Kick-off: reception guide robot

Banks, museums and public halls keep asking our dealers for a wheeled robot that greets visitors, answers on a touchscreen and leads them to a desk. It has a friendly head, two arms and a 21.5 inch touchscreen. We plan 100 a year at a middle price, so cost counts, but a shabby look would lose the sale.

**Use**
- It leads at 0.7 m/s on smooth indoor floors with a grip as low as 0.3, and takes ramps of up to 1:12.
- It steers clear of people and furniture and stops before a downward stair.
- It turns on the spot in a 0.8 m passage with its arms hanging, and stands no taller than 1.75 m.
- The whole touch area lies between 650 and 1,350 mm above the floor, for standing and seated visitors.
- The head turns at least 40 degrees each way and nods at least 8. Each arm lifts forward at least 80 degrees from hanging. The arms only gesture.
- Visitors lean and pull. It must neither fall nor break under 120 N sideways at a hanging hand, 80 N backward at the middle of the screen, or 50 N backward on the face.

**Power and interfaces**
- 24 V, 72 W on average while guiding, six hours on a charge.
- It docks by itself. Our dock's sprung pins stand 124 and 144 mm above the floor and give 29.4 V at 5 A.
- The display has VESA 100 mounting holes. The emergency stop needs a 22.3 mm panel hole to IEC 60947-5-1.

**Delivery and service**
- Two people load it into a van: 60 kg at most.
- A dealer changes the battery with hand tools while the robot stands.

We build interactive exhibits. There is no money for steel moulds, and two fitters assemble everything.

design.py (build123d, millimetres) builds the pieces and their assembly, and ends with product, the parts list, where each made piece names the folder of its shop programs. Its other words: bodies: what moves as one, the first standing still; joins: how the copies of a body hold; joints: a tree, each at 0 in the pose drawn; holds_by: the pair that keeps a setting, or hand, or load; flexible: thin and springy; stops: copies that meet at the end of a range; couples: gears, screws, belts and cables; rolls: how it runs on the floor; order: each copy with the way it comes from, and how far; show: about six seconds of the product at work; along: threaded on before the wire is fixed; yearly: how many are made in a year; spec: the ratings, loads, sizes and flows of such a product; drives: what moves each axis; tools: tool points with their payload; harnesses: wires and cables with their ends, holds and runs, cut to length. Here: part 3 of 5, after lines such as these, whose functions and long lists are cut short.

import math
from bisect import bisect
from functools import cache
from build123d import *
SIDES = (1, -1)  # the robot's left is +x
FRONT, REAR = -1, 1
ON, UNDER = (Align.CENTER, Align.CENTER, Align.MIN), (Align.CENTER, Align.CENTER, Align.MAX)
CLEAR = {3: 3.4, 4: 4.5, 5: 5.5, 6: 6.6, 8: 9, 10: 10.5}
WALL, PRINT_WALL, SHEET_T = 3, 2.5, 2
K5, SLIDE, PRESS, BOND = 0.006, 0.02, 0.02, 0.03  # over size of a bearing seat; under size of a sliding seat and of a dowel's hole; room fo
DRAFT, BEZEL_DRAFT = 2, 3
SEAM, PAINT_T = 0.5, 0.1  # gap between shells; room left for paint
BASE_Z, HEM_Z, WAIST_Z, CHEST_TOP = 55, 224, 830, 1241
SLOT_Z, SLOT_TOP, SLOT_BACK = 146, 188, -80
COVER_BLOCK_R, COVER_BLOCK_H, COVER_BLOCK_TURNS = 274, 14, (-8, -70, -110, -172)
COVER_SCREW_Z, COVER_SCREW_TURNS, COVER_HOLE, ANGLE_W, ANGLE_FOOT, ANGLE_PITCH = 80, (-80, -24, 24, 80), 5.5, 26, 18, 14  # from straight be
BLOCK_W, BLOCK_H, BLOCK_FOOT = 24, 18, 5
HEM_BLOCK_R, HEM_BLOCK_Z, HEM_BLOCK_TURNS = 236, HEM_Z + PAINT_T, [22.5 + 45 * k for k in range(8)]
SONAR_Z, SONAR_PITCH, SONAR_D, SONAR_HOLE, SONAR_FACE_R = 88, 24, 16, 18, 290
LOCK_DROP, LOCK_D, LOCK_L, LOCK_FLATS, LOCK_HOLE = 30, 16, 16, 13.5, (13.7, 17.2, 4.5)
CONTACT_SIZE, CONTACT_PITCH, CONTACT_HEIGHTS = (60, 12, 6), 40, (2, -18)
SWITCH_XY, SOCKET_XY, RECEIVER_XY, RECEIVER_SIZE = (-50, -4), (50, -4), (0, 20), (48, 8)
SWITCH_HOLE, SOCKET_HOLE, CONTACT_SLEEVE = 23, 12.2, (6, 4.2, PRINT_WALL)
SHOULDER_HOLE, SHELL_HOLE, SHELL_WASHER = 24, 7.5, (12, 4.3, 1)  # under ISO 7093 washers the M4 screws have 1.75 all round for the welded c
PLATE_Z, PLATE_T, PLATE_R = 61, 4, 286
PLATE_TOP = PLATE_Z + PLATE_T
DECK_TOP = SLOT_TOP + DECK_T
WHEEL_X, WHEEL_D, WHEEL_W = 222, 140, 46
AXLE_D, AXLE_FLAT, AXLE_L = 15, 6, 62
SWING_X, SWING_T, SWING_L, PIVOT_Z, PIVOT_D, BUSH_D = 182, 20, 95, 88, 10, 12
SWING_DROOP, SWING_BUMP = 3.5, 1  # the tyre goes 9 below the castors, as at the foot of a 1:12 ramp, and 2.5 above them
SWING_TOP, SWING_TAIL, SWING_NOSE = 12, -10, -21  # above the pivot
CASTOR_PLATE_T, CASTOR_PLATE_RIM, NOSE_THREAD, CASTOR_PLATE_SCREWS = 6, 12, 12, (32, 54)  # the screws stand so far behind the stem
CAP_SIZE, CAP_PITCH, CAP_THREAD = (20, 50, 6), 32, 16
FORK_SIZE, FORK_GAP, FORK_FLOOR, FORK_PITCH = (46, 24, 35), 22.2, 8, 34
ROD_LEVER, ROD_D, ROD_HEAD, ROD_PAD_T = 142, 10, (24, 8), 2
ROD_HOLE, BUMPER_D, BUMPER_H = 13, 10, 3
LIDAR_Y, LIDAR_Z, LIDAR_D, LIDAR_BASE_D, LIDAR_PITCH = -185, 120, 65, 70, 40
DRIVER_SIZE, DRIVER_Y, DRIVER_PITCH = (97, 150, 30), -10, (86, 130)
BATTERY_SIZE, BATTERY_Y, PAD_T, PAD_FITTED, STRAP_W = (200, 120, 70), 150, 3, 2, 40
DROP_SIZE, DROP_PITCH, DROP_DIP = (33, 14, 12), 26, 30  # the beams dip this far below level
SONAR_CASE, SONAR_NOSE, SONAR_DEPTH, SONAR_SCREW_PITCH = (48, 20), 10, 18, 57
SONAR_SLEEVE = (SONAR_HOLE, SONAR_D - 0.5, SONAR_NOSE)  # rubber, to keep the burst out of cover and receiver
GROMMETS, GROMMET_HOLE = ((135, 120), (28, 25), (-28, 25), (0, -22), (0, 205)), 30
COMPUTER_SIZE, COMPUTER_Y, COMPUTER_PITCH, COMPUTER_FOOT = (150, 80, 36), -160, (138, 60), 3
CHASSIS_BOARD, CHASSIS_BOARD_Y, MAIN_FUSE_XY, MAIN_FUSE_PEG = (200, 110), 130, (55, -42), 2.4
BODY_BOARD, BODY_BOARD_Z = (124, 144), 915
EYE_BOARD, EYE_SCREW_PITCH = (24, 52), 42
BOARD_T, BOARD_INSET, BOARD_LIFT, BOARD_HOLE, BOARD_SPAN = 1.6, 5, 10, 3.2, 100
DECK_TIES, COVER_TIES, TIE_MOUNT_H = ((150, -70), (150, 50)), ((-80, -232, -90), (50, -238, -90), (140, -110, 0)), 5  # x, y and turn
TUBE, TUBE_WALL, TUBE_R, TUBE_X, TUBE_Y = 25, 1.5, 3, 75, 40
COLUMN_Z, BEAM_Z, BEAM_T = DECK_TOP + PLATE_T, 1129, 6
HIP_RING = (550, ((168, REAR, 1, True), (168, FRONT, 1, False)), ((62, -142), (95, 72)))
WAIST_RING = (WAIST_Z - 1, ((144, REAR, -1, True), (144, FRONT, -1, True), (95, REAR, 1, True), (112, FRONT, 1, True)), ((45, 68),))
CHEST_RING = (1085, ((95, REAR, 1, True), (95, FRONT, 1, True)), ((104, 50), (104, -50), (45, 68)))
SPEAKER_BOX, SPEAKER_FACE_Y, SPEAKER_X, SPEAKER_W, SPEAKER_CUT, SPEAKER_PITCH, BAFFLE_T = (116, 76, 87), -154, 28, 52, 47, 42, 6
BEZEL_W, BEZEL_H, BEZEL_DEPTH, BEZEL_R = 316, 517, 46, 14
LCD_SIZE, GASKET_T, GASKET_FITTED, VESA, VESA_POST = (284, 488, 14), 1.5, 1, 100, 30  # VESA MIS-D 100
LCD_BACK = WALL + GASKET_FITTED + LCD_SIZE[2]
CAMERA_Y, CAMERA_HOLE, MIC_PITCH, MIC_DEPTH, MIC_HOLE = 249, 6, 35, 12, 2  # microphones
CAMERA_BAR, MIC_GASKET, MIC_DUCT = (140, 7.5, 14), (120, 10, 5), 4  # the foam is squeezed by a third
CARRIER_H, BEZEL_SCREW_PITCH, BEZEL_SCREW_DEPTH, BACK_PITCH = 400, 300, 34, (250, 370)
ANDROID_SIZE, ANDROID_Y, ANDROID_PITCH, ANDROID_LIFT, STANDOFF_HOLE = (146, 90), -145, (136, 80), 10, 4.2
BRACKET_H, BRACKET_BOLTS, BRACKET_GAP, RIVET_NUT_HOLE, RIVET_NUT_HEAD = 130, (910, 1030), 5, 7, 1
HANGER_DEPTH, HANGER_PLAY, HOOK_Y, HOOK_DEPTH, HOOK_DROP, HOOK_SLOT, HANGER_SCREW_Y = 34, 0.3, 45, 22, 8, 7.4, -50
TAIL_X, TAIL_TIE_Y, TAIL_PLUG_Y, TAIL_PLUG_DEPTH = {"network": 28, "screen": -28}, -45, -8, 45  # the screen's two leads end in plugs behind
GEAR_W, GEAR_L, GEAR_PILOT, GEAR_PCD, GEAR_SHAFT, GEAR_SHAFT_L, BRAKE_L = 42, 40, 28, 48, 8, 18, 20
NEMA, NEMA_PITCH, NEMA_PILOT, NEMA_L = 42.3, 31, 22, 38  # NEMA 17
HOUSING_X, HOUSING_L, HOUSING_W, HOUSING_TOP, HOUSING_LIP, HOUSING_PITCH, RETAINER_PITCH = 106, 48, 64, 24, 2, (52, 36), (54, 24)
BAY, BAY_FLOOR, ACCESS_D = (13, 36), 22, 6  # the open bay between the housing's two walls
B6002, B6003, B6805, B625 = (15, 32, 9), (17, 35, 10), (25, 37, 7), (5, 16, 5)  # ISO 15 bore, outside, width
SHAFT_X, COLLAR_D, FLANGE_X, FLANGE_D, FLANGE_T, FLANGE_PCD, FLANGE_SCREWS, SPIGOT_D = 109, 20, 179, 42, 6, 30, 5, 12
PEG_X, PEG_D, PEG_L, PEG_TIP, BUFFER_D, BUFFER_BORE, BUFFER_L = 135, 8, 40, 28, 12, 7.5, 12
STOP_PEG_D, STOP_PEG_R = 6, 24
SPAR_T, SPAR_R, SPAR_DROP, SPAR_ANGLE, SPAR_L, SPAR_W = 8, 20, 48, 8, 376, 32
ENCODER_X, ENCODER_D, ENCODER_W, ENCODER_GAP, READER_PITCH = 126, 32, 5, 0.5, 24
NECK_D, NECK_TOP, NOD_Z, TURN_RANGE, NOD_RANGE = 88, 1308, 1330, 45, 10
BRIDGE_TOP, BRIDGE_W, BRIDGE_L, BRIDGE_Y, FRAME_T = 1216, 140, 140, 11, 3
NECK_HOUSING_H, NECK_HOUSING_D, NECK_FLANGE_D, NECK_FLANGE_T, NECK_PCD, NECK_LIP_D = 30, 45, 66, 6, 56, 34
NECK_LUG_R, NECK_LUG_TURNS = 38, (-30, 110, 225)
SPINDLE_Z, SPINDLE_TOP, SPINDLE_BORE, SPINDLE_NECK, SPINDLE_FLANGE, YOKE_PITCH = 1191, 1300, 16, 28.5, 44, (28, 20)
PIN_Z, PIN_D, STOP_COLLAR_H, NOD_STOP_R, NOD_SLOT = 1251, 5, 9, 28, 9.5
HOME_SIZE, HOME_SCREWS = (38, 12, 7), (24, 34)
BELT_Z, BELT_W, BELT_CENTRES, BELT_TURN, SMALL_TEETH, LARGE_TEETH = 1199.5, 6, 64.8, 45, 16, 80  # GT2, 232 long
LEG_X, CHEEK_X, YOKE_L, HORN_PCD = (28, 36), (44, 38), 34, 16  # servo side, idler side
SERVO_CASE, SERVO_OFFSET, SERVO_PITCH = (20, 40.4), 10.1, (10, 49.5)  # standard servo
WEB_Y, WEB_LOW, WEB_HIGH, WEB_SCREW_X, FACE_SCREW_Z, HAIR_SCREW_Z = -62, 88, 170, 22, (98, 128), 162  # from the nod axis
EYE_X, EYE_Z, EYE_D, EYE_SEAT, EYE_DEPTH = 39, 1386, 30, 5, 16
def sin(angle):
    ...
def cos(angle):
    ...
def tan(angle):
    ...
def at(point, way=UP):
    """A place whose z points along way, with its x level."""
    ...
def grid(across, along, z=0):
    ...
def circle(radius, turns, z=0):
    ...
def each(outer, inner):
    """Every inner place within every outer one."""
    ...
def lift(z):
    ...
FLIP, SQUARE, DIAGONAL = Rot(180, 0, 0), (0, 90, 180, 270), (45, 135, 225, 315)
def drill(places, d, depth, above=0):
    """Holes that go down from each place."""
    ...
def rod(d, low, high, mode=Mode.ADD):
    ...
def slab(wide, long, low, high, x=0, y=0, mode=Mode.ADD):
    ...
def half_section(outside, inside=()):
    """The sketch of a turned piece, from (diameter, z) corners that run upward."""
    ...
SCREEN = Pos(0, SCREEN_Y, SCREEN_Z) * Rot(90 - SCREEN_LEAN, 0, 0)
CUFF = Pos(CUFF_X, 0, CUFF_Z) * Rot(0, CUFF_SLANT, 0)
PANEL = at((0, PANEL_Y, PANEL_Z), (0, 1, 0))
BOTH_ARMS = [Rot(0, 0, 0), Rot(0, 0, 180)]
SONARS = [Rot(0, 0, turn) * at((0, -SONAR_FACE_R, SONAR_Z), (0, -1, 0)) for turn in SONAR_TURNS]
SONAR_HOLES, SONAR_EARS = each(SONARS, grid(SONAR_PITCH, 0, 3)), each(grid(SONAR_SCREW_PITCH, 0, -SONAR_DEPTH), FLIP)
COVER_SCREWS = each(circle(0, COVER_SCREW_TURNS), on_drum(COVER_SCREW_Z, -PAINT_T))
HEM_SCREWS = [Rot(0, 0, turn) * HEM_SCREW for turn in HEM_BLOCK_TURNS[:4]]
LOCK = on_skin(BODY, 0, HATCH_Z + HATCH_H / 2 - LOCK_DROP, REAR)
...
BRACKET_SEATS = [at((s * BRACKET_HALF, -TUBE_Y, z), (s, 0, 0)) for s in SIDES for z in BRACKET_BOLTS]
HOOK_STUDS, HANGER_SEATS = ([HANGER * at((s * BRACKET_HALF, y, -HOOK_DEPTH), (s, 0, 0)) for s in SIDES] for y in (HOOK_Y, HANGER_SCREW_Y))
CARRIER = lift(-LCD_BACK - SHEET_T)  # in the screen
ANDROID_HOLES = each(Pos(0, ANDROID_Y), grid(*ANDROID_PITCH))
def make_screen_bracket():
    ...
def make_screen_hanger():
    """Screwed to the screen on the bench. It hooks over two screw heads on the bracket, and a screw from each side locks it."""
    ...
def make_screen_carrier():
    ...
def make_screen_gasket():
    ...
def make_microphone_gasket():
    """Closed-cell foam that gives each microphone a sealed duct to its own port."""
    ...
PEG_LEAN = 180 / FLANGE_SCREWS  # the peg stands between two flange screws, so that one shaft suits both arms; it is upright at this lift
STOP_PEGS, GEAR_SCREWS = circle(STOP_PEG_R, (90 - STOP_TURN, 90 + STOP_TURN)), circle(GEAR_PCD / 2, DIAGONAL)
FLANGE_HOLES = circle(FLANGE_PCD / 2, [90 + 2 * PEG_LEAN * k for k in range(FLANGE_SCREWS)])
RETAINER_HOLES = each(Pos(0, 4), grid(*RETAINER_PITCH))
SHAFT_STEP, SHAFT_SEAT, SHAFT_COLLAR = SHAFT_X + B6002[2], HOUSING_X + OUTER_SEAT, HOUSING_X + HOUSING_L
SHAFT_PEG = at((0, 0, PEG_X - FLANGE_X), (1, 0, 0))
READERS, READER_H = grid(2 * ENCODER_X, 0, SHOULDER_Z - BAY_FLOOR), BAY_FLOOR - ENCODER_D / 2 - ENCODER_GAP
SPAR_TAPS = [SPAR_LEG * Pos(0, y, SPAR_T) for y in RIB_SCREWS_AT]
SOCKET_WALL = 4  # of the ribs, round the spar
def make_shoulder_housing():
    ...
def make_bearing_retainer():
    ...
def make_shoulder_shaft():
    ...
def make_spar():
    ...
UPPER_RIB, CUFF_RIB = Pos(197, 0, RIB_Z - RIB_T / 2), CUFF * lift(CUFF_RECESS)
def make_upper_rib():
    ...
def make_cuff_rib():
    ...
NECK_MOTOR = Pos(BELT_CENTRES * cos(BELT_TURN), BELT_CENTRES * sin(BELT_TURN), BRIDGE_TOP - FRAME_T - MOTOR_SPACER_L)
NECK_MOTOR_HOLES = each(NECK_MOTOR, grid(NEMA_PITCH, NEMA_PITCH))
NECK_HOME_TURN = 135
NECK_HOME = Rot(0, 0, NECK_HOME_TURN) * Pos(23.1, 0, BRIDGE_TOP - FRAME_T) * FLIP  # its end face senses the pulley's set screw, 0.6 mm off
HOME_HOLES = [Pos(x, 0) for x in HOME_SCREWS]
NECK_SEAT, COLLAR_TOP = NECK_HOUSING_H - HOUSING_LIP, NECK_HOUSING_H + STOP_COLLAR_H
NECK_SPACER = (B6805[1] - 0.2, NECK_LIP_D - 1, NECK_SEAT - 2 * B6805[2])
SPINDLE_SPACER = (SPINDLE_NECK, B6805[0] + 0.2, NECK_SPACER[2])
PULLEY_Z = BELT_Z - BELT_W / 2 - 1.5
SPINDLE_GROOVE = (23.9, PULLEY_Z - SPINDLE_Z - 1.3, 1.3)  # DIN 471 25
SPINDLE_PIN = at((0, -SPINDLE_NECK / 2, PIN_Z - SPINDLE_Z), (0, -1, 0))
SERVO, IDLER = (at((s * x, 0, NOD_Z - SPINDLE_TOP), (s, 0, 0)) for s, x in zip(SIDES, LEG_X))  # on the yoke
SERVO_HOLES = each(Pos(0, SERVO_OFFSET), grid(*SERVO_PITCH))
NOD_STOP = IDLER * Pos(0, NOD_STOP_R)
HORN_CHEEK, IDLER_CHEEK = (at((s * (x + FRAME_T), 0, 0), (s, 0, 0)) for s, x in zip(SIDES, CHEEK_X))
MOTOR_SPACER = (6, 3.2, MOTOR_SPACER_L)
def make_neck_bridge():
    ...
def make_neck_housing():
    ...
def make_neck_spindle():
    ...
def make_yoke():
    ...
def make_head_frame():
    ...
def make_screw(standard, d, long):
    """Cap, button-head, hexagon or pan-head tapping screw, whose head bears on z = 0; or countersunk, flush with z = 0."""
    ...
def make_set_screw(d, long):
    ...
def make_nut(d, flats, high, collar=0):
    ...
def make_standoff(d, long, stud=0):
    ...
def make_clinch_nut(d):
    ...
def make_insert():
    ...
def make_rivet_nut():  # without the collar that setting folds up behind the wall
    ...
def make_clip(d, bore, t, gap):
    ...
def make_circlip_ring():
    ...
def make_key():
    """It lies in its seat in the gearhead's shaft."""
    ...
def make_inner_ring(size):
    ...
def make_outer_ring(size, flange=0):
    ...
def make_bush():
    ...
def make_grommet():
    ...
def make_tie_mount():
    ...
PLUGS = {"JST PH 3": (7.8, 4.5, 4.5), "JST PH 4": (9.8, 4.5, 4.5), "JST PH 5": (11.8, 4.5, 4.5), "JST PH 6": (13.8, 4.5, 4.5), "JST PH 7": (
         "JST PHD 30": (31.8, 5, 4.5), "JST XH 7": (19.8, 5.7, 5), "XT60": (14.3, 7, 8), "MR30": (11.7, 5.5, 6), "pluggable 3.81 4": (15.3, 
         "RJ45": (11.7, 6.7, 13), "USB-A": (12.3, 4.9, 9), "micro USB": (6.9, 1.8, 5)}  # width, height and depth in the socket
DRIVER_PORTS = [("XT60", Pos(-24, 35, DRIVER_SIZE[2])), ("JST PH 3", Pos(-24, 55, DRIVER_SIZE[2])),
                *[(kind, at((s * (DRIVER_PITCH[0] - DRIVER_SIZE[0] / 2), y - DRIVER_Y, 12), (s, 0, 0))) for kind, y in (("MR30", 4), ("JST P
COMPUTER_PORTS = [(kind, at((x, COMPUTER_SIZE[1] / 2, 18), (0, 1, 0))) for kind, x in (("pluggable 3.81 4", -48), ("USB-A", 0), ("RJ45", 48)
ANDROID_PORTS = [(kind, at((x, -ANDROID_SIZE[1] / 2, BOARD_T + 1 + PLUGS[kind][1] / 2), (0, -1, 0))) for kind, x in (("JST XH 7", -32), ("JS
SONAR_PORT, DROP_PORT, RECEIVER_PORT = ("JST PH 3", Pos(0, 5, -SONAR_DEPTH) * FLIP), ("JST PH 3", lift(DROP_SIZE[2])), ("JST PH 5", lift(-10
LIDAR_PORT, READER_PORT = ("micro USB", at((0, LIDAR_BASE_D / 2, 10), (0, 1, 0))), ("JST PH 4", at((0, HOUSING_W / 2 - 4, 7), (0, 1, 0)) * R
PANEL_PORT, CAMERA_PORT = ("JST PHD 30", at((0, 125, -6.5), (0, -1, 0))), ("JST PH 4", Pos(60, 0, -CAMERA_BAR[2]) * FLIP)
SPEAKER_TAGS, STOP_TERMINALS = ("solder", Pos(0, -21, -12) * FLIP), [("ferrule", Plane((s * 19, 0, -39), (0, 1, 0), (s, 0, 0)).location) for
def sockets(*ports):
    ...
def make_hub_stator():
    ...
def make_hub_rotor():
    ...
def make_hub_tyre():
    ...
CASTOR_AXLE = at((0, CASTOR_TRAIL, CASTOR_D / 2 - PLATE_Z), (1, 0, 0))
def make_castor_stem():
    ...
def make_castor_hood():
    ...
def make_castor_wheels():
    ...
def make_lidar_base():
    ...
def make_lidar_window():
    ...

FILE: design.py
def make_sonar():
    with BuildPart() as sonar:
        slab(*SONAR_CASE, -SONAR_DEPTH, -SONAR_NOSE)
        slab(SONAR_SCREW_PITCH + 8, 10, -SONAR_DEPTH, SHEET_T - SONAR_DEPTH)
        with Locations(grid(SONAR_PITCH, 0)):
            rod(SONAR_D, -SONAR_NOSE, 0)
        drill(grid(SONAR_PITCH, 0), SONAR_D - 3, 0.6)
        drill(SONAR_EARS, 3.2, SHEET_T)
        sockets(SONAR_PORT)
    return sonar.part


def make_flanged_case(size, pitch, hole, ports, fins=0, foot=SHEET_T):
    """A case on a foot that stands out at both sides for its screws."""
    wide = 2 * pitch[0] - size[0]
    with BuildPart() as case:
        slab(*size[:2], 0, foot)
        slab(wide, size[1], 0, size[2])
        if fins:
            with GridLocations(wide / (fins + 1), 0, fins, 1):
                slab(wide / (fins + 1) / 2, size[1], size[2] - 4, size[2], mode=Mode.SUBTRACT)
        drill(grid(*pitch, foot), hole, foot)
        sockets(*ports)
    return case.part


def make_battery():
    with BuildPart() as pack:
        Box(*BATTERY_SIZE, align=ON)
        fillet(pack.edges(), 4)
    return pack.part


def make_main_switch():
    with BuildPart() as switch:
        revolve(half_section(((SWITCH_HOLE - 0.2, -17), (SWITCH_HOLE - 0.2, 0), (26, 0), (25, 2.2), (19, 2.2), (17, 5))), Axis.Z)
        with BuildSketch(Plane.XZ):  # catches
            Polygon((-11.4, -9), (11.4, -9), (12.1, -PRINT_WALL), (-12.1, -PRINT_WALL), align=None)
        extrude(amount=2, both=True)
        with Locations(grid(0, 8)):
            slab(6.3, 0.8, -25, -17)
    return switch.part


def make_charging_socket():
    with BuildPart() as socket:
        revolve(half_section(((12, -14), (12, 0), (13.8, 0), (13.8, 2))), Axis.Z)
        add(lift(-8) * make_ring(6.3, 2.5, 10), mode=Mode.SUBTRACT)
        with Locations(grid(0, 6)):
            slab(2.2, 0.4, -18.5, -14)
    return socket.part


def make_dock_receiver():
    with BuildPart() as receiver:
        slab(*RECEIVER_SIZE, -PRINT_WALL, 0)
        slab(RECEIVER_SIZE[0] + 8, RECEIVER_SIZE[1] + 6, -10, -PRINT_WALL)
        with GridLocations(16, 0, 3, 1):
            rod(5, 0, 1)
        sockets(RECEIVER_PORT)
    return receiver.part


def nema_port(top):
    return "JST PH 6", at((0, -NEMA / 2 - 5, top - NEMA_L + 5), (0, -1, 0))


def nema_body(top):
    with BuildSketch(Plane.XY.offset(top)) as sketch:
        Rectangle(NEMA, NEMA)
        chamfer(sketch.vertices(), 4.5)
    extrude(sketch.sketch, -NEMA_L)
    slab(16, 5, top - NEMA_L, top - NEMA_L + 10, y=-NEMA / 2 - 2.5)
    sockets(nema_port(top))


def make_shoulder_motor():
    with BuildPart() as motor:
        nema_body(-GEAR_L)
        rod(GEAR_W - 2, -GEAR_L - NEMA_L - BRAKE_L, -GEAR_L - NEMA_L)  # spring-applied brake
    return motor.part


def make_gearhead():
    with BuildPart() as gearhead:
        slab(GEAR_W, GEAR_W, -GEAR_L, 0)
        chamfer(gearhead.edges().filter_by(Axis.Z), 2)
        rod(GEAR_PILOT - SLIDE, 0, 2)
        drill(lift(2), GEAR_SHAFT + 0.05, 14)
        rod(GEAR_PILOT + 0.2, -12, -7.9, Mode.SUBTRACT)
        drill(GEAR_SCREWS, 3, 8)
    return gearhead.part


def make_gearhead_shaft():
    with BuildPart() as shaft:
        revolve(half_section(chamfered(GEAR_SHAFT - SLIDE, -11.9, GEAR_SHAFT_L)), Axis.Z)
        rod(GEAR_PILOT, -11.9, -8)  # planet carrier
        add(make_key(), mode=Mode.SUBTRACT)
    return shaft.part


def make_motor_shaft(d, flat, long):
    with BuildPart() as shaft:
        rod(d - 0.02, -11.9, long)
        slab(d, d, 5, long, y=flat + d / 2, mode=Mode.SUBTRACT)
    return shaft.part


def make_neck_motor():
    with BuildPart() as motor:
        nema_body(0)
        rod(NEMA_PILOT, 0, 2)
        drill(lift(2), 5.05, 14)
        drill(grid(NEMA_PITCH, NEMA_PITCH), 3, 5)
    return motor.part


def make_encoder_reader():
    mouth = READER_PORT[1].position
    with BuildPart() as reader:
        slab(7, READER_PITCH + 16, 0, READER_H, y=4)
        slab(7, 7, 0, 2 * mouth.Z, y=mouth.Y - 3.5)
        sockets(READER_PORT)
        drill(grid(0, READER_PITCH, READER_H), 3.2, READER_H)
    return reader.part


def make_reference_switch():
    with BuildPart() as switch:
        slab(*HOME_SIZE[:2], 0, HOME_SIZE[2], x=HOME_SIZE[0] / 2)
        drill(level(HOME_HOLES, HOME_SIZE[2]), 3.2, HOME_SIZE[2])
    return switch.part


def tip_radius(teeth):
    return teeth / math.pi - 0.254  # GT2: 2 mm pitch


def make_pulley(teeth, bore, hub, screw, nose=0):
    r = tip_radius(teeth)
    with BuildPart() as pulley:
        with BuildSketch(Plane.XY.offset(1)):
            Circle(r)
            with PolarLocations(r - 0.15, teeth):
                Circle(0.6, mode=Mode.SUBTRACT)
        extrude(amount=BELT_W + 1)
        for z in (0, BELT_W + 2):
            rod(2 * r + 3.3, z, z + 1)
        rod(hub, BELT_W + 3, 16)
        if nose:
            rod(SPINDLE_NECK, 16, nose)
        rod(bore, 0, 30, Mode.SUBTRACT)
        drill(at((0, hub / 2, 12.5), (0, 1, 0)), screw, hub / 2)
    return pulley.part


def make_belt():  # its back only, without the teeth
    large, small = tip_radius(LARGE_TEETH), tip_radius(SMALL_TEETH)
    lean = math.degrees(math.asin((large - small) / BELT_CENTRES))
    with BuildPart() as belt:
        with BuildSketch():
            for back, mode in ((0.63, Mode.ADD), (0, Mode.SUBTRACT)):
                a, b = ([(x + (r + back) * sin(lean), s * (r + back) * cos(lean)) for s in SIDES] for x, r in ((0, large), (BELT_CENTRES, small)))
                with BuildLine():
                    ThreePointArc(a[0], (-large - back, 0), a[1])
                    Line(a[1], b[1])
                    ThreePointArc(b[1], (BELT_CENTRES + small + back, 0), b[0])
                    Line(b[0], a[0])
                make_face(mode=mode)
        extrude(amount=BELT_W / 2, both=True)
    return belt.part


def make_servo_case():
    with BuildPart() as case:
        slab(*SERVO_CASE, -26.7, 10, y=SERVO_OFFSET)
        slab(SERVO_CASE[0] - 1, 54.5, 0, 2.5, y=SERVO_OFFSET)
        rod(13, 10, 11.6)
        drill(lift(11.6), 6, 8)
        drill(level(SERVO_HOLES, 2.5), 4, 2.5)
    return case.part


def make_servo_horn():
    top = CHEEK_X[0] - LEG_X[0]
    with BuildPart() as horn:
        revolve(half_section(((5.9, 3.7), (5.9, 11.7), (9, 11.7), (9, top - 3), (22, top - 3), (22, top))), Axis.Z)
        drill(circle(HORN_PCD / 2, DIAGONAL, top), 3, 3)
    return horn.part


def make_speaker():
    with BuildPart() as speaker:
        with BuildSketch():
            RectangleRounded(SPEAKER_W, SPEAKER_W, 6)
        extrude(amount=1)
        revolve(half_section(((36, -32), (36, -16), (30, -16), (SPEAKER_CUT - 1, 0))), Axis.Z)
        slab(10, 8, -12, -10, y=-18)  # solder tags
        revolve(half_section(((14, -8), (42, 1))), Axis.Z, mode=Mode.SUBTRACT)
        drill(grid(SPEAKER_PITCH, SPEAKER_PITCH, 1), CLEAR[3], 1)
    return speaker.part


def make_touch_panel():
    with BuildPart() as panel:
        Box(*LCD_SIZE, align=ON)
        slab(36, 10, -11, 0, y=130)  # socket for LVDS, backlight and touch
        sockets(PANEL_PORT)
        drill(each(grid(VESA, VESA), FLIP), 4, 8)
    return panel.part


def make_camera_bar():
    with BuildPart() as bar:
        Box(*CAMERA_BAR, align=UNDER)
        rod(CAMERA_HOLE - 0.4, 0, WALL - 0.5)
        drill(each(MIC_SEAT, MIC_ROW), 1, 1)  # the microphones' inlets
        sockets(CAMERA_PORT)
    return bar.part


def make_screen_computer():
    with BuildPart() as computer:
        slab(*ANDROID_SIZE, 0, BOARD_T)
        slab(40, 40, 0, 9, y=8)  # heat sink
        for kind, mouth in ANDROID_PORTS:
            with Locations(mouth):
                Box(*(side + 2 for side in PLUGS[kind]), align=UNDER)
        sockets(*ANDROID_PORTS)
        drill(grid(*ANDROID_PITCH, BOARD_T), 3.2, BOARD_T)
    return computer.part


def make_stop_body():
    with BuildPart() as body:
        revolve(half_section(((22, -13), (22, 0), (29.5, 0), (29.5, 10), (27.5, 11))), Axis.Z)
        drill(lift(11), 18.2, 10)
    return body.part


def make_stop_head():
    with BuildPart() as head:
        rod(40, 20, 39)
        fillet(head.edges().group_by(Axis.Z)[-1], 9)
        rod(18, 6, 20)
    return head.part


def make_stop_contacts():
    with BuildPart() as contacts:
        slab(29.5, 29.5, -19, -13)
        with Locations(grid(0, 10)):
            slab(38, 9.7, -47, -19)
        drill(each([mouth for _, mouth in STOP_TERMINALS], grid(10, 0)), 4.5, 6)
    return contacts.part


def make_lock_barrel():
    with BuildPart() as barrel:
        rod(LOCK_D, -LOCK_L, 0)
        slab(LOCK_FLATS, LOCK_D, -LOCK_L, 0, mode=Mode.INTERSECT)
        revolve(half_section(((19, 0), (19, 1.2), (17.4, 2))), Axis.Z)
        rod(11.1, -LOCK_L, 2, Mode.SUBTRACT)
    return barrel.part


def make_lock_plug():
    with BuildPart() as plug:
        rod(11, -LOCK_L - 0.2, 2)
        slab(2.3, 6.8, -9, 2, mode=Mode.SUBTRACT)
    return plug.part


def make_lock_cam():
    root, tip = -LOCK_L - 0.2, -2 * WALL - 0.8
    with BuildPart() as cam:
        with BuildSketch(Plane.YZ):
            Polygon((-6, root), (-6, root - 2), (14, root - 2), (19, tip - 2), (29, tip - 2), (29, tip), (18, tip), (13, root), align=None)
        extrude(amount=5, both=True)
    return cam.part


# ================================================================ Where every copy stands
def under(places, z):
    return each(level(places, z), FLIP)


def behind_screen(places, depth):
    return each(each(SCREEN * lift(-depth), places), FLIP)


def stuck(point, out, along):
    return Plane(point, Vector(along).cross(Vector(out)), out).location


HANDS = ((1, "left", 1), (2, "right", -1))  # copy number, name, sign of x
AHEAD, BEHIND, ALONG_X = (0, -1, 0), (0, 1, 0), (1, 0, 0)
ON_PLATE, YOKE, HEAD, BATTERY_TRAY = lift(PLATE_TOP), lift(SPINDLE_TOP), lift(NOD_Z), Pos(0, BATTERY_Y, PLATE_TOP)
WHEELS = [at((s * WHEEL_X, 0, WHEEL_D / 2), (-s, 0, 0)) for s in SIDES]
AXLE_CAPS = each(PIVOTS, AXLE * lift(-AXLE_FLAT - CAP_SIZE[2]))
PIVOT_PINS = [pivot * at((s * FORK_SIZE[0] / 2, 0, 0), (s, 0, 0)) for pivot, s in zip(PIVOTS, SIDES)]
BUMPER_REACH = (PIVOT_Z - PLATE_TOP - BUMPER_H + SWING_TAIL / cos(SWING_DROOP)) / tan(SWING_DROOP) - BUMPER_D / 2  # the arm's tail lands so far from its pivot
DROP_BRACKETS, CAMERA = each(DROPS, lift(DECK_TOP)), SCREEN * Pos(0, CAMERA_Y, -WALL)
CONTACTS = each(PANEL, [Pos(0, y) for y in CONTACT_HEIGHTS])
BOARD_STANDOFFS = level(BOARD_TAPS, DECK_TOP) + each(TRAY, board_holes(BODY_BOARD, SHEET_T))
RINGS = {"Hip ring-1": HIP_RING, "Waist ring-1": WAIST_RING, "Chest ring-1": CHEST_RING}
CLINCHED = [(name, tab_face(screw, half, up) * lift(-SHEET_T) * FLIP) for name, ring in RINGS.items() for screw, half, up, screwed in ring_tabs(ring) if screwed]
CLINCH_NUTS = [place for _, place in CLINCHED]
SHELL_SEATS = {half: shell_screws(half, False) + shell_screws(half, True) for half in (FRONT, REAR)}
SHAFTS = [spar * Rot(0, 0, 90 + s * PEG_LEAN) for spar, s in zip(SPARS, SIDES)]
NECK_BEARINGS = [lift(BRIDGE_TOP + NECK_SEAT - B6805[2]), lift(BRIDGE_TOP)]
LARGE_PULLEY = lift(PULLEY_Z) * Rot(0, 0, NECK_HOME_TURN - 90)
SMALL_PULLEY = level([NECK_MOTOR], PULLEY_Z)[0] * Rot(0, 0, -90)
EYE_BOARDS = each(EYES, lift(-EYE_DEPTH - BOARD_T))

TIE_MOUNTS = {  # what each sticks to, and where
    **{f"{side} wheel": ("Base plate-1", Pos(s * 85, 0, PLATE_TOP) * Rot(0, 0, 90)) for _, side, s in HANDS},
    **{f"{side} deck {n}": ("Deck-1", Pos(s * x, y, DECK_TOP)) for n, (x, y) in enumerate(DECK_TIES) for _, side, s in HANDS},
    **{f"cover {n}": ("Base cover front-1", Pos(x, y, SLOT_Z - WALL) * Rot(0, 0, turn) * FLIP) for n, (x, y, turn) in enumerate(COVER_TIES)},
    "lidar": ("Wheel driver-1", Pos(0, DRIVER_Y - 60, PLATE_TOP + DRIVER_SIZE[2])),
    "computer": ("Column foot-1", Pos(-104, 0, COLUMN_Z)),
    "screen": ("Upright-2", stuck((-TUBE / 2 - TUBE_X, TUBE_Y, WAIST_Z + 16), (-1, 0, 0), BEHIND)),
    "brow": ("Head frame-1", HEAD * stuck((0, WEB_Y + FRAME_T, sum(FACE_SCREW_Z) / 2), BEHIND, ALONG_X)),
    **{f"{name} tail": ("Screen carrier-1", SCREEN * CARRIER * Pos(x, TAIL_TIE_Y) * FLIP) for name, x in TAIL_X.items()}}

PLACES = {
    # Chassis
    "Base plate": [lift(PLATE_Z)],
    "Castor stem": each(CASTORS, lift(PLATE_Z)),
    "Castor hood": each(CASTORS, lift(PLATE_Z)),
    "Castor wheels": each(CASTORS, lift(PLATE_Z) * CASTOR_AXLE),
    "Castor nut": each(CASTORS[:2], ON_PLATE) + each(CASTORS[2:], lift(PLATE_Z + CASTOR_PLATE_T)),
    "Pivot fork": each(FORKS, ON_PLATE),
    "Fork screw": under(each(FORKS, FORK_HOLES), PLATE_Z),
    "Bump stop": under(each(FORKS, Pos(0, -BUMPER_REACH)), PLATE_TOP),
    "Swing arm": PIVOTS,
    "Pivot bush": each(PIVOTS, [at((s * SWING_T / 2, 0, 0), (s, 0, 0)) for s in SIDES]),
    "Hub stator": WHEELS,
    "Hub rotor": WHEELS,
    "Hub tyre": WHEELS,
    "Axle cap": AXLE_CAPS,
    "Cap screw": each(each(AXLE_CAPS, grid(0, CAP_PITCH)), FLIP),
    "Pivot pin": PIVOT_PINS,
    "Pivot clip": each(PIVOT_PINS, lift(PIVOT_GROOVE[1] + 0.05)),
    "Castor plate": CASTOR_PLATES,
    "Castor plate screw": under(each(PIVOTS, NOSE_HOLES), PLATE_Z),
    "Stop rod": each(RODS, ON_PLATE),
    "Stop pad": each(RODS, ON_PLATE * lift(ROD_L - ROD_PAD_T)),
    "Rod nut": under(RODS, PLATE_Z),
    "Wheel driver": [Pos(0, DRIVER_Y, PLATE_TOP)],
    "Driver screw": each(Pos(0, DRIVER_Y, PLATE_TOP), grid(*DRIVER_PITCH, SHEET_T)),
    "Battery tray": [BATTERY_TRAY],
    "Battery pad": [BATTERY_TRAY * lift(SHEET_T)],
    "Battery": [BATTERY_TRAY * lift(SHEET_T + PAD_FITTED)],
    "Battery strap": [BATTERY_TRAY * lift(SHEET_T)],
    "Strap screw": each(BATTERY_TRAY * lift(SHEET_T), STRAP_FEET),
    "Lidar riser": [Pos(0, LIDAR_Y, LIDAR_Z - RISER_H)],
    "Lidar base": [Pos(0, LIDAR_Y, LIDAR_Z)],
    "Lidar window": [Pos(0, LIDAR_Y, LIDAR_Z)],
    "Lidar screw": under(each(Pos(0, LIDAR_Y), grid(LIDAR_PITCH, LIDAR_PITCH)), LIDAR_Z - SHEET_T),
    "Riser screw": under(each(Pos(0, LIDAR_Y), RISER_FEET), LIDAR_Z - RISER_H),
    "Drop bracket": DROP_BRACKETS,
    "Drop bracket screw": each(DROP_BRACKETS, DROP_FEET),
    "Drop sensor": each(DROP_BRACKETS, DROP_SEAT),
    "Drop sensor screw": each(each(DROP_BRACKETS, DROP_TAPS), lift(SHEET_T)),
    "Tie mount": [place for _, place in TIE_MOUNTS.values()],
    "Deck post": each(POST_PLACES, ON_PLATE),
    "Post screw": under(POST_PLACES, PLATE_Z),
    # Base cover and deck
    "Base cover front": [Pos()],
    "Base cover rear": [Pos()],
    "Cover block": circle(COVER_BLOCK_R, COVER_BLOCK_TURNS, PLATE_TOP),
    "Cover screw": under(circle(COVER_BLOCK_R, COVER_BLOCK_TURNS), PLATE_Z),
    "Cover angle": COVER_ANGLES,
    "Angle nut": each(circle(0, COVER_SCREW_TURNS), ANGLE_FACE * lift(-SHEET_T) * FLIP),
    "Angle screw": each(COVER_ANGLES, ANGLE_FEET),
    "Rear cover screw": COVER_SCREWS,
    "Sonar bracket": SONARS,
    "Sonar": SONARS,
    "Sonar sleeve": each(SONARS, grid(SONAR_PITCH, 0, -SONAR_NOSE)),
    "Sonar screw": each(SONARS, SONAR_EARS),
    "Charging panel": [PANEL],
    "Charging contact": CONTACTS,
    "Contact sleeve": each(each(CONTACTS, grid(CONTACT_PITCH, 0)), FLIP),
    "Contact screw": each(each(CONTACTS, grid(CONTACT_PITCH, 0, -PRINT_WALL)), FLIP),
    "Main switch": [PANEL * Pos(*SWITCH_XY)],
    "Charging socket": [PANEL * Pos(*SOCKET_XY)],
    "Socket nut": [PANEL * Pos(*SOCKET_XY, -PRINT_WALL) * FLIP],
    "Dock receiver": [PANEL * Pos(*RECEIVER_XY)],
    "Deck": [lift(SLOT_TOP)],
    "Grommet": [Pos(*xy, SLOT_TOP) for xy in GROMMETS],
    "Band standoff": circle(HEM_BLOCK_R, HEM_BLOCK_TURNS, DECK_TOP),
    "Band standoff screw": each(lift(SLOT_TOP + 0.1), DECK_SINKS),
    "Deck screw": level(POST_PLACES[:4], COLUMN_Z) + level(POST_PLACES[4:], DECK_TOP),
    "Band": [Pos()],
    "Hem block": circle(HEM_BLOCK_R, HEM_BLOCK_TURNS, HEM_BLOCK_Z),
    "Band screw": circle(HEM_BLOCK_R, HEM_BLOCK_TURNS, HEM_BLOCK_Z + BLOCK_FOOT),
    "Navigation computer": [Pos(0, COMPUTER_Y, DECK_TOP)],
    "Computer screw": level(COMPUTER_TAPS, DECK_TOP + COMPUTER_FOOT),
    "Board standoff": BOARD_STANDOFFS,
    "Chassis board": [Pos(0, CHASSIS_BOARD_Y, DECK_TOP + BOARD_LIFT)],
    "Body board": [TRAY * lift(SHEET_T + BOARD_LIFT)],
    "Board screw": each(BOARD_STANDOFFS, lift(BOARD_LIFT + BOARD_T)),
    # Column
    "Column foot": [lift(DECK_TOP)],
    "Upright": UPRIGHTS,
    "Hip ring": [lift(HIP_RING[0])],
    "Waist ring": [lift(WAIST_RING[0])],
    "Chest ring": [lift(CHEST_RING[0])],
    "Board tray": [TRAY],
    "Shoulder beam": [lift(BEAM_Z)],
    "Clinch nut": CLINCH_NUTS,
    "Tray nut": each(each(TRAY, board_holes(BODY_BOARD)), FLIP),
    "Speaker box": [BOX],
    "Baffle": [BOX],
    "Speaker": each(SPEAKER_FACE, grid(2 * SPEAKER_X, 0)),
    "Speaker screw": each(SPEAKER_FACE * lift(1), SPEAKER_SCREWS),
    "Speaker box screw": BOX_SCREWS,
    # Shoulders
    "Shoulder housing": HOUSINGS,
    "Buffer peg": each(HOUSINGS, level(STOP_PEGS, (HOUSING_L - PEG_L) / 2)),
    "Shoulder motor": HOUSINGS,
    "Shoulder gearhead": HOUSINGS,
    "Gearhead shaft": each(SHAFTS, lift(HOUSING_X - FLANGE_X)),
    "Gearhead key": each(SHAFTS, lift(HOUSING_X - FLANGE_X)),
    "Gearhead screw": each(HOUSINGS, level(GEAR_SCREWS, BAY[0])),
    "Encoder reader": READERS,
    "Reader screw": each(READERS, grid(0, READER_PITCH, READER_H)),
    "Shoulder shaft": SHAFTS,
    "Bearing retainer": each(HOUSINGS, lift(HOUSING_L)),
    "Shoulder bearing outer": each(SHOULDERS, lift(SHAFT_SEAT)),
    "Shoulder bearing inner": each(SHOULDERS, lift(SHAFT_SEAT)),
    "Shoulder circlip": each(SHOULDERS, lift(SHAFT_SEAT - 1)),
    "Encoder ring": each(SHOULDERS, lift(ENCODER_X - ENCODER_W / 2)),
    "Tail bearing outer": each(SHOULDERS, lift(SHAFT_X)),
    "Tail bearing inner": each(SHOULDERS, lift(SHAFT_X)),
    "Retainer screw": each(HOUSINGS, level(RETAINER_HOLES, HOUSING_L + SHEET_T)),
    "Shoulder peg": each(SHAFTS, SHAFT_PEG * lift(PEG_TIP - PEG_L)),
    "Stop buffer": each(SHAFTS, SHAFT_PEG * lift(PEG_TIP - BUFFER_L)),
    "Housing screw": each(each(HOUSINGS, HOUSING_FEET), lift(BEAM_T)),
    # Arms
    "Spar": SPARS,
    "Flange screw": each(SPARS, level(FLANGE_HOLES, SPAR_T)),
    "Upper rib": each(BOTH_ARMS, UPPER_RIB),
    "Cuff rib": each(BOTH_ARMS, CUFF_RIB),
    "Rib screw": each(each(SPARS, SPAR_TAPS), lift(SOCKET_WALL)),
    "Left hand": [CUFF],
    "Right hand": [BOTH_ARMS[1] * CUFF],
    "Wrist screw": each(each(BOTH_ARMS, CUFF), WRIST_SCREWS),
    "Left sleeve front": [CUFF],
    "Left sleeve rear": [CUFF],
    "Right sleeve front": [BOTH_ARMS[1] * CUFF],
    "Right sleeve rear": [BOTH_ARMS[1] * CUFF],
    "Sleeve screw": sleeve_screws(REAR) + each(BOTH_ARMS[1], sleeve_screws(FRONT)),
    # Neck
    "Neck bridge": [BRIDGE],
    "Bridge screw": each(BRIDGE, BRIDGE_FEET),
    "Neck housing": [lift(BRIDGE_TOP)],
    "Neck housing screw": under(circle(NECK_PCD / 2, SQUARE), BRIDGE_TOP - FRAME_T),
    "Neck bearing outer": NECK_BEARINGS,
    "Neck bearing inner": NECK_BEARINGS,
    "Neck spacer": [lift(BRIDGE_TOP + B6805[2])],
    "Spindle spacer": [lift(BRIDGE_TOP + B6805[2])],
    "Neck spindle": [lift(SPINDLE_Z)],
    "Spindle peg": [lift(SPINDLE_Z) * SPINDLE_PIN * lift(-5.5)],
    "Reference switch": [NECK_HOME],
    "Neck switch screw": each(NECK_HOME, level(HOME_HOLES, HOME_SIZE[2])),
    "Spindle pulley": [LARGE_PULLEY],
    "Spindle set screw": [LARGE_PULLEY * at((0, 22.5, 12.5), (0, 1, 0))],
    "Spindle circlip": [lift(PULLEY_Z - 1.2)],
    "Neck motor": [NECK_MOTOR * Rot(0, 0, -90)],
    "Neck motor shaft": [SMALL_PULLEY * lift(NECK_MOTOR.position.Z - PULLEY_Z)],
    "Motor pulley": [SMALL_PULLEY],
    "Motor set screw": [SMALL_PULLEY * at((0, 6, 12.5), (0, 1, 0))],
    "Neck belt": [lift(BELT_Z) * Rot(0, 0, BELT_TURN)],
    "Motor spacer": NECK_MOTOR_HOLES,
    "Neck motor screw": level(NECK_MOTOR_HOLES, BRIDGE_TOP),
    "Neck": [lift(BRIDGE_TOP)],
    "Neck screw": under(circle(NECK_LUG_R, NECK_LUG_TURNS), BRIDGE_TOP - FRAME_T),
    # Head
    "Yoke": [YOKE],
    "Yoke screw": each(YOKE, grid(*YOKE_PITCH, FRAME_T)),
    "Nod servo": [YOKE * SERVO],
    "Servo horn": [YOKE * SERVO],
    "Servo screw": each(YOKE * SERVO * lift(2.5), SERVO_HOLES),
    "Head frame": [HEAD],
    "Horn screw": each(HEAD * HORN_CHEEK, circle(HORN_PCD / 2, DIAGONAL)),
    "Idler bearing outer": [HEAD * IDLER_CHEEK * lift(1 - B625[2])],
    "Idler bearing inner": [HEAD * IDLER_CHEEK * lift(1 - B625[2])],
    "Idler washer": [YOKE * IDLER],
    "Idler screw": [HEAD * IDLER_CHEEK * lift(1)],
    "Nod stop screw": [YOKE * NOD_STOP],
    "Yoke nut": each(each(YOKE, [IDLER, NOD_STOP]), lift(-FRAME_T) * FLIP),
    "Face": [HEAD],
    "Eye lens": each(EYES, lift(-EYE_SEAT)),
    "Eye board": EYE_BOARDS,
    "Eye screw": each(each(EYE_BOARDS, grid(0, EYE_SCREW_PITCH)), FLIP),
    "Face screw": each(HEAD, web_screws(FACE_SCREW_Z)),
    "Hair front": [HEAD],
    "Hair rim": [HEAD],
    "Hair hoop": [HEAD],
    "Hair insert": each(HEAD, HAIR_INSERTS),
    "Fringe screw": each(HEAD, web_screws([HAIR_SCREW_Z])),
    "Hoop insert": each(HEAD, HOOP_INSERTS),
    "Hoop screw": each(each(HEAD, HOOP_INSERTS), lift(FRAME_T)),
    "Hair rear": [HEAD],
    "Hair screw": each(HEAD, HAIR_SCREWS),
    # Skirt and chest
    "Skirt front": [Pos()],
    "Skirt rear": [Pos()],
    "Chest front": [Pos()],
    "Chest rear": [Pos()],
    "Shell washer": SHELL_SEATS[FRONT] + SHELL_SEATS[REAR],
    "Front shell screw": each(SHELL_SEATS[FRONT], lift(SHELL_WASHER[2])),
    "Rear shell screw": each(SHELL_SEATS[REAR], lift(SHELL_WASHER[2])),
    "Hem screw": HEM_SCREWS,
    "Upper hatch ledge": [Pos()],
    "Lower hatch ledge": [Pos()],
    "Hatch": [Pos()],
    "Hatch tongue": [SILL],
    "Lock barrel": [LOCK],
    "Lock plug": [LOCK],
    "Lock nut": [LOCK * lift(-WALL - 0.3) * FLIP],
    "Lock cam": [LOCK],
    "Stop button body": [STOP * lift(PAINT_T)],
    "Stop button head": [STOP * lift(PAINT_T)],
    "Stop button nut": [STOP * lift(-WALL - 0.1) * FLIP],
    "Stop button contacts": [STOP * lift(PAINT_T)],
    # Screen
    "Screen bracket": [BRACKET],
    "Bracket screw": BRACKET_SEATS,
    "Bracket nut": each(HOOK_STUDS + HANGER_SEATS, lift(-SHEET_T) * FLIP),
    "Hook screw": HOOK_STUDS,
    "Rivet nut": each(BRACKET_SEATS, lift(-SHEET_T - RIVET_NUT_HEAD)),
    "Touch panel": [SCREEN * lift(-LCD_BACK)],
    "Screen carrier": [SCREEN * CARRIER],
    "Screen post": each(each(SCREEN * CARRIER, grid(VESA, VESA)), FLIP),
    "Computer standoff": behind_screen(ANDROID_HOLES, LCD_BACK),
    "Back standoff": behind_screen(grid(*BACK_PITCH), LCD_BACK),
    "Screen computer": behind_screen(Pos(0, ANDROID_Y), LCD_BACK + ANDROID_LIFT),
    "Screen computer screw": behind_screen(ANDROID_HOLES, LCD_BACK + ANDROID_LIFT + BOARD_T),
    "Screen gasket": [SCREEN * lift(-WALL - GASKET_FITTED)],
    "Screen bezel": [SCREEN],
    "Camera bar": [CAMERA],
    "Microphone gasket": [CAMERA * MIC_SEAT],
    "Carrier nut": each(each(SCREEN, BEZEL_SCREWS), lift(-(WALL + PAINT_T) * cos(BEZEL_DRAFT) - SHEET_T) * FLIP),
    "Bezel screw": each(SCREEN, BEZEL_SCREWS),
    "Screen back": [SCREEN * lift(-BEZEL_DEPTH)],
    "Screen back screw": behind_screen(grid(*BACK_PITCH), BEZEL_DEPTH),
    "Screen hanger": [HANGER],
    "Screen screw": each(each(HANGER, grid(VESA, VESA)), FLIP),
    "Hanger screw": each(HANGER_SEATS, lift(HANGER_PLAY + SHEET_T)),
}


def copies(name, piece):
    return [place * piece for place in PLACES[name]]


if __name__ == "__main__":
    assembly = Compound(children=[
        *copies("Base plate", make_base_plate()),  # Base plate
        *copies("Castor stem", make_castor_stem()),  # Castor stem
        *copies("Castor hood", make_castor_hood()),  # Castor hood
        *copies("Castor wheels", make_castor_wheels()),  # Castor wheels
        *copies("Castor nut", make_nut(10, 16, 8.4, 3)),  # Castor nut
        *copies("Pivot fork", make_pivot_fork()),  # Pivot fork
        *copies("Fork screw", make_screw("ISO7380", 6, 14)),  # Fork screw
        *copies("Bump stop", make_turned(((BUMPER_D, -BUMPER_H), (BUMPER_D, 0)))),  # Bump stop
        *copies("Swing arm", make_swing_arm()),  # Swing arm
        *copies("Pivot bush", make_bush()),  # Pivot bush
        *copies("Hub stator", make_hub_stator()),  # Hub stator
        *copies("Hub rotor", make_hub_rotor()),  # Hub rotor
        *copies("Hub tyre", make_hub_tyre()),  # Hub tyre
        *copies("Axle cap", make_axle_cap()),  # Axle cap
        *copies("Cap screw", make_screw("ISO7380", 6, 20)),  # Cap screw
        *copies("Pivot pin", make_pivot_pin()),  # Pivot pin
        *copies("Pivot clip", make_clip(16, 8, 1, 6.5)),  # Pivot clip
        *copies("Castor plate", make_castor_plate()),  # Castor plate
        *copies("Castor plate screw", make_screw("ISO7380", 6, 16)),  # Castor plate screw
        *copies("Stop rod", make_stop_rod()),  # Stop rod
        *copies("Stop pad", make_stop_pad()),  # Stop pad
        *copies("Rod nut", make_nut(6, 10, 5.2, 1.8)),  # Rod nut
        *copies("Wheel driver", make_flanged_case(DRIVER_SIZE, DRIVER_PITCH, CLEAR[4], DRIVER_PORTS)),  # Wheel driver
        *copies("Driver screw", make_screw("ISO7380", 4, 6)),  # Driver screw
        *copies("Battery tray", make_battery_tray()),  # Battery tray
        *copies("Battery pad", make_battery_pad()),  # Battery pad
        *copies("Battery", make_battery()),  # Battery
        *copies("Battery strap", make_battery_strap()),  # Battery strap
        *copies("Strap screw", make_screw("ISO7380", 4, 8)),  # Strap screw
        *copies("Lidar riser", make_lidar_riser()),  # Lidar riser
        *copies("Lidar base", make_lidar_base()),  # Lidar base
        *copies("Lidar window", make_lidar_window()),  # Lidar window
        *copies("Lidar screw", make_screw("ISO7380", 3, 8)),  # Lidar screw
        *copies("Riser screw", make_screw("ISO7380", 4, 6)),  # Riser screw
        *copies("Drop bracket", make_drop_bracket()),  # Drop bracket
        *copies("Drop bracket screw", make_screw("ISO7380", 4, 6)),  # Drop bracket screw
        *copies("Drop sensor", make_flanged_case(DROP_SIZE, (DROP_PITCH, 0), 3.2, [DROP_PORT])),  # Drop sensor
        *copies("Drop sensor screw", make_screw("ISO7380", 3, 6)),  # Drop sensor screw
        *copies("Tie mount", make_tie_mount()),  # Tie mount
        *copies("Deck post", make_deck_post()),  # Deck post
        *copies("Post screw", make_screw("ISO7380", 8, 16)),  # Post screw
        *copies("Base cover front", make_base_cover(FRONT)),  # Base cover front
        *copies("Base cover rear", make_base_cover(REAR)),  # Base cover rear
        *copies("Cover block", make_cover_block()),  # Cover block
        *copies("Cover screw", make_screw("TAPPING", 3.5, 13)),  # Cover screw
        *copies("Cover angle", make_cover_angle()),  # Cover angle
        *copies("Angle nut", make_clinch_nut(4)),  # Angle nut
        *copies("Angle screw", make_screw("ISO7380", 4, 6)),  # Angle screw
        *copies("Rear cover screw", make_screw("ISO7380", 4, 10)),  # Rear cover screw
        *copies("Sonar bracket", make_sonar_bracket()),  # Sonar bracket
        *copies("Sonar", make_sonar()),  # Sonar
        *copies("Sonar sleeve", make_ring(*SONAR_SLEEVE)),  # Sonar sleeve
        *copies("Sonar screw", make_screw("TAPPING", 2.9, 9.5)),  # Sonar screw
        *copies("Charging panel", make_charging_panel()),  # Charging panel
        *copies("Charging contact", make_charging_contact()),  # Charging contact
        *copies("Contact sleeve", make_ring(*CONTACT_SLEEVE)),  # Contact sleeve
        *copies("Contact screw", make_screw("ISO7380", 4, 8)),  # Contact screw
        *copies("Main switch", make_main_switch()),  # Main switch
        *copies("Charging socket", make_charging_socket()),  # Charging socket
        *copies("Socket nut", make_nut(12, 14, 4.3)),  # Socket nut
        *copies("Dock receiver", make_dock_receiver()),  # Dock receiver
        *copies("Deck", make_deck()),  # Deck
        *copies("Grommet", make_grommet()),  # Grommet
        *copies("Band standoff", make_standoff(4, HEM_Z - WALL - DECK_TOP)),  # Band standoff
        *copies("Band standoff screw", make_screw("ISO10642", 4, 10)),  # Band standoff screw
        *copies("Deck screw", make_screw("ISO4762", 8, 20)),  # Deck screw
        *copies("Band", make_band()),  # Band
        *copies("Hem block", make_hem_block()),  # Hem block
        *copies("Band screw", make_screw("ISO7380", 4, 16)),  # Band screw
        *copies("Navigation computer", make_flanged_case(COMPUTER_SIZE, COMPUTER_PITCH, CLEAR[3], COMPUTER_PORTS, 12, COMPUTER_FOOT)),  # Navigation computer
        *copies("Computer screw", make_screw("ISO7380", 3, 6)),  # Computer screw
        *copies("Board standoff", make_standoff(3, BOARD_LIFT, 6)),  # Board standoff
        *copies("Chassis board", make_chassis_board()),  # Chassis board
        *copies("Body board", make_board(BODY_BOARD, board_holes(BODY_BOARD))),  # Body board
        *copies("Board screw", make_screw("ISO7380", 3, 6)),  # Board screw
        *copies("Column foot", make_column_foot()),  # Column foot
        *copies("Upright", make_upright()),  # Upright
        *copies("Hip ring", make_shell_ring(HIP_RING)),  # Hip ring
        *copies("Waist ring", make_shell_ring(WAIST_RING)),  # Waist ring
        *copies("Chest ring", make_shell_ring(CHEST_RING)),  # Chest ring
        *copies("Board tray", make_board_tray()),  # Board tray
        *copies("Shoulder beam", make_shoulder_beam()),  # Shoulder beam
        *copies("Clinch nut", make_clinch_nut(4)),  # Clinch nut
        *copies("Tray nut", make_clinch_nut(3)),  # Tray nut
        *copies("Speaker box", make_speaker_box()),  # Speaker box
        *copies("Baffle", make_baffle()),  # Baffle
        *copies("Speaker", make_speaker()),  # Speaker
        *copies("Speaker screw", make_screw("TAPPING", 2.9, 9.5)),  # Speaker screw
        *copies("Speaker box screw", make_screw("TAPPING", 3.5, 13)),  # Speaker box screw
        *copies("Shoulder housing", make_shoulder_housing()),  # Shoulder housing
        *copies("Buffer peg", make_turned(chamfered(STOP_PEG_D, 0, PEG_L))),  # Buffer peg
        *copies("Shoulder motor", make_shoulder_motor()),  # Shoulder motor
        *copies("Shoulder gearhead", make_gearhead()),  # Shoulder gearhead
        *copies("Gearhead shaft", make_gearhead_shaft()),  # Gearhead shaft
        *copies("Gearhead key", make_key()),  # Gearhead key
        *copies("Gearhead screw", make_screw("ISO4762", 3, 20)),  # Gearhead screw
        *copies("Encoder reader", make_encoder_reader()),  # Encoder reader
        *copies("Reader screw", make_screw("ISO7380", 3, 12)),  # Reader screw
        *copies("Shoulder shaft", make_shoulder_shaft()),  # Shoulder shaft
        *copies("Bearing retainer", make_bearing_retainer()),  # Bearing retainer
        *copies("Shoulder bearing outer", make_outer_ring(B6003)),  # Shoulder bearing outer
        *copies("Shoulder bearing inner", make_inner_ring(B6003)),  # Shoulder bearing inner
        *copies("Shoulder circlip", make_circlip_ring()),  # Shoulder circlip
        *copies("Encoder ring", make_ring(ENCODER_D, B6003[0], ENCODER_W)),  # Encoder ring
        *copies("Tail bearing outer", make_outer_ring(B6002)),  # Tail bearing outer
        *copies("Tail bearing inner", make_inner_ring(B6002)),  # Tail bearing inner
        *copies("Retainer screw", make_screw("ISO7380", 3, 8)),  # Retainer screw
        *copies("Shoulder peg", make_turned(chamfered(PEG_D, 0, PEG_L))),  # Shoulder peg
        *copies("Stop buffer", make_ring(BUFFER_D, BUFFER_BORE, BUFFER_L)),  # Stop buffer
        *copies("Housing screw", make_screw("ISO4762", 5, 16)),  # Housing screw

        *copies("Spar", make_spar()),  # Spar
        *copies("Flange screw", make_screw("ISO4017", 4, 14)),  # Flange screw
        *copies("Upper rib", make_upper_rib()),  # Upper rib
        *copies("Cuff rib", make_cuff_rib()),  # Cuff rib
        *copies("Rib screw", make_screw("ISO7380", 4, 10)),  # Rib screw
        *copies("Left hand", make_hand(1)),  # Left hand
        *copies("Right hand", make_hand(-1)),  # Right hand
        *copies("Wrist screw", make_screw("TAPPING", 3.5, 16)),  # Wrist screw
        *copies("Left sleeve front", make_sleeve(FRONT, False)),  # Left sleeve front
        *copies("Left sleeve rear", make_sleeve(REAR, True)),  # Left sleeve rear
        *copies("Right sleeve front", make_sleeve(REAR, False)),  # Right sleeve front
        *copies("Right sleeve rear", make_sleeve(FRONT, True)),  # Right sleeve rear
        *copies("Sleeve screw", make_screw("TAPPING", 2.9, 13)),  # Sleeve screw
        *copies("Neck bridge", make_neck_bridge()),  # Neck bridge
        *copies("Bridge screw", make_screw("ISO7380", 4, 8)),  # Bridge screw
        *copies("Neck housing", make_neck_housing()),  # Neck housing
        *copies("Neck housing screw", make_screw("ISO7380", 4, 8)),  # Neck housing screw
        *copies("Neck bearing outer", make_outer_ring(B6805)),  # Neck bearing outer
        *copies("Neck bearing inner", make_inner_ring(B6805)),  # Neck bearing inner
        *copies("Neck spacer", make_ring(*NECK_SPACER)),  # Neck spacer
        *copies("Spindle spacer", make_ring(*SPINDLE_SPACER)),  # Spindle spacer
        *copies("Neck spindle", make_neck_spindle()),  # Neck spindle
        *copies("Spindle peg", make_turned(chamfered(PIN_D, 0, 16))),  # Spindle peg
        *copies("Reference switch", make_reference_switch()),  # Reference switch
        *copies("Neck switch screw", make_screw("ISO7380", 3, 10)),  # Neck switch screw
        *copies("Spindle pulley", make_pulley(LARGE_TEETH, B6805[0], 38, 4, BRIDGE_TOP - PULLEY_Z)),  # Spindle pulley
        *copies("Spindle set screw", make_set_screw(4, 10)),  # Spindle set screw
        *copies("Spindle circlip", make_clip(30, SPINDLE_GROOVE[0], 1.2, 4.2)),  # Spindle circlip
        *copies("Neck motor", make_neck_motor()),  # Neck motor
        *copies("Neck motor shaft", make_motor_shaft(5, 2, 22)),  # Neck motor shaft
        *copies("Motor pulley", make_pulley(SMALL_TEETH, 5, 13, 3)),  # Motor pulley
        *copies("Motor set screw", make_set_screw(3, 4)),  # Motor set screw
        *copies("Neck belt", make_belt()),  # Neck belt
        *copies("Motor spacer", make_ring(*MOTOR_SPACER)),  # Motor spacer
        *copies("Neck motor screw", make_screw("ISO7380", 3, 30)),  # Neck motor screw
        *copies("Neck", make_neck()),  # Neck
        *copies("Neck screw", make_screw("TAPPING", 3.5, 13)),  # Neck screw
        *copies("Yoke", make_yoke()),  # Yoke
        *copies("Yoke screw", make_screw("ISO7380", 3, 8)),  # Yoke screw
        *copies("Nod servo", make_servo_case()),  # Nod servo
        *copies("Servo horn", make_servo_horn()),  # Servo horn
        *copies("Servo screw", make_screw("ISO7380", 3, 6)),  # Servo screw
        *copies("Head frame", make_head_frame()),  # Head frame
        *copies("Horn screw", make_screw("ISO7380", 3, 6)),  # Horn screw
        *copies("Idler bearing outer", make_outer_ring(B625, 1)),  # Idler bearing outer
        *copies("Idler bearing inner", make_inner_ring(B625)),  # Idler bearing inner
        *copies("Idler washer", make_ring(10, 5.3, 1)),  # Idler washer
        *copies("Idler screw", make_screw("ISO4762", 5, 16)),  # Idler screw
        *copies("Nod stop screw", make_screw("ISO4762", 5, 10)),  # Nod stop screw
        *copies("Yoke nut", make_nut(5, 8, 4.7, 1.5)),  # Yoke nut
        *copies("Face", make_face_shell()),  # Face
        *copies("Eye lens", make_eye_lens()),  # Eye lens
        *copies("Eye board", make_board(EYE_BOARD, grid(0, EYE_SCREW_PITCH))),  # Eye board
        *copies("Eye screw", make_screw("TAPPING", 2.9, 9.5)),  # Eye screw
        *copies("Face screw", make_screw("TAPPING", 3.5, 13)),  # Face screw
        *copies("Hair front", make_hair(FRONT)),  # Hair front
        *copies("Hair rim", make_hair_rim()),  # Hair rim
        *copies("Hair hoop", make_hair_hoop()),  # Hair hoop
        *copies("Hair insert", make_insert()),  # Hair insert
        *copies("Fringe screw", make_screw("ISO7380", 4, 8)),  # Fringe screw
        *copies("Hoop insert", make_insert()),  # Hoop insert
        *copies("Hoop screw", make_screw("ISO7380", 4, 8)),  # Hoop screw
        *copies("Hair rear", make_hair(REAR)),  # Hair rear
        *copies("Hair screw", make_screw("TAPPING", 2.9, 9.5)),  # Hair screw
        *copies("Skirt front", make_skirt(FRONT)),  # Skirt front
        *copies("Skirt rear", make_skirt(REAR)),  # Skirt rear
        *copies("Chest front", make_chest(FRONT)),  # Chest front
        *copies("Chest rear", make_chest(REAR)),  # Chest rear
        *copies("Shell washer", make_ring(*SHELL_WASHER)),  # Shell washer
        *copies("Front shell screw", make_screw("ISO7380", 4, 12)),  # Front shell screw
        *copies("Rear shell screw", make_screw("ISO7380", 4, 12)),  # Rear shell screw
        *copies("Hem screw", make_screw("TAPPING", 3.5, 13)),  # Hem screw
        *copies("Upper hatch ledge", make_hatch_ledge(1)),  # Upper hatch ledge
        *copies("Lower hatch ledge", make_hatch_ledge(-1)),  # Lower hatch ledge
        *copies("Hatch", make_hatch()),  # Hatch
        *copies("Hatch tongue", make_hatch_tongue()),  # Hatch tongue
        *copies("Lock barrel", make_lock_barrel()),  # Lock barrel
        *copies("Lock plug", make_lock_plug()),  # Lock plug
        *copies("Lock nut", make_nut(LOCK_D, 19, 2.5)),  # Lock nut
        *copies("Lock cam", make_lock_cam()),  # Lock cam
        *copies("Stop button body", make_stop_body()),  # Stop button body
        *copies("Stop button head", make_stop_head()),  # Stop button head
        *copies("Stop button nut", make_ring(29, 22, 6)),  # Stop button nut
        *copies("Stop button contacts", make_stop_contacts()),  # Stop button contacts
        *copies("Screen bracket", make_screen_bracket()),  # Screen bracket
        *copies("Bracket screw", make_screw("ISO4762", 5, 16)),  # Bracket screw
        *copies("Bracket nut", make_clinch_nut(4)),  # Bracket nut
        *copies("Hook screw", make_screw("ISO4762", 4, 10)),  # Hook screw
        *copies("Rivet nut", make_rivet_nut()),  # Rivet nut
        *copies("Touch panel", make_touch_panel()),  # Touch panel
        *copies("Screen carrier", make_screen_carrier()),  # Screen carrier
        *copies("Screen post", make_standoff(4, VESA_POST, 8)),  # Screen post
        *copies("Computer standoff", make_ring(STANDOFF_HOLE, 3, ANDROID_LIFT)),  # Computer standoff
        *copies("Back standoff", make_ring(STANDOFF_HOLE, 3, 25)),  # Back standoff
        *copies("Screen computer", make_screen_computer()),  # Screen computer
        *copies("Screen computer screw", make_screw("ISO7380", 3, 6)),  # Screen computer screw
        *copies("Screen gasket", make_screen_gasket()),  # Screen gasket
        *copies("Screen bezel", make_screen_bezel()),  # Screen bezel
        *copies("Camera bar", make_camera_bar()),  # Camera bar
        *copies("Microphone gasket", make_microphone_gasket()),  # Microphone gasket
        *copies("Carrier nut", make_clinch_nut(3)),  # Carrier nut
        *copies("Bezel screw", make_screw("ISO7380", 3, 8)),  # Bezel screw
        *copies("Screen back", make_screen_back()),  # Screen back
        *copies("Screen back screw", make_screw("ISO7380", 3, 8)),  # Screen back screw
        *copies("Screen hanger", make_screen_hanger()),  # Screen hanger
        *copies("Screen screw", make_screw("ISO4762", 4, 10)),  # Screen screw
        *copies("Hanger screw", make_screw("ISO4762", 4, 10)),  # Hanger screw
    ])


# ================================================================ Product data
STEEL, BAR_STEEL, SHEET_ALLOY, BAR_ALLOY = "mild steel S235", "free-cutting steel 11SMnPb30", "aluminium 5052-H32", "aluminium 6061-T6"
WHITE, GREY, BLACK, NATURAL = "#f6f6f8 paint", "#a09ea2 paint", "black paint", "white plastic"
CASTOR_NAME = "twin castor 2 inch, 42 wide, stud M10, 40 kg"
HUB_NAME = "brushless hub motor 5.5 inch, 24 V 100 W, 4 N m, with encoder"
LIDAR_NAME = "scanning lidar 16 m, 5 V, USB"
SOCKET_NAME = "DC barrel socket, panel 5.5 x 2.5, M12, 30 V 5 A"
GEAR_MOTOR_NAME = "stepper gearmotor 5 N m, NEMA 17 with planetary gearbox 20:1, keyed shaft and power-off brake"
NECK_MOTOR_NAME = "NEMA 17 stepper motor 42 x 38, D shaft 5, 0.42 N m"
SERVO_NAME = "hobby servo standard 60 g, digital, metal gears, 2 N m, with disc horn"
IDLER_NAME = "flanged ball bearing F625"
LOCK_NAME = "cam lock 16 x 16, cranked cam"
STOP_NAME = "mushroom emergency stop, hole 22, twist to release, 2 NC"


def made(folder, material, finish):
    return {"folder": folder, "material": material, "finish": finish}


def bought(name, finish, grams, material, threads=()):
    return {"bought": name, "finish": finish, "grams": grams, "material": material, **({"threads": threads} if threads else {})}


def xyz(thing):
    return [round(v, 4) for v in getattr(thing, "position", thing)]
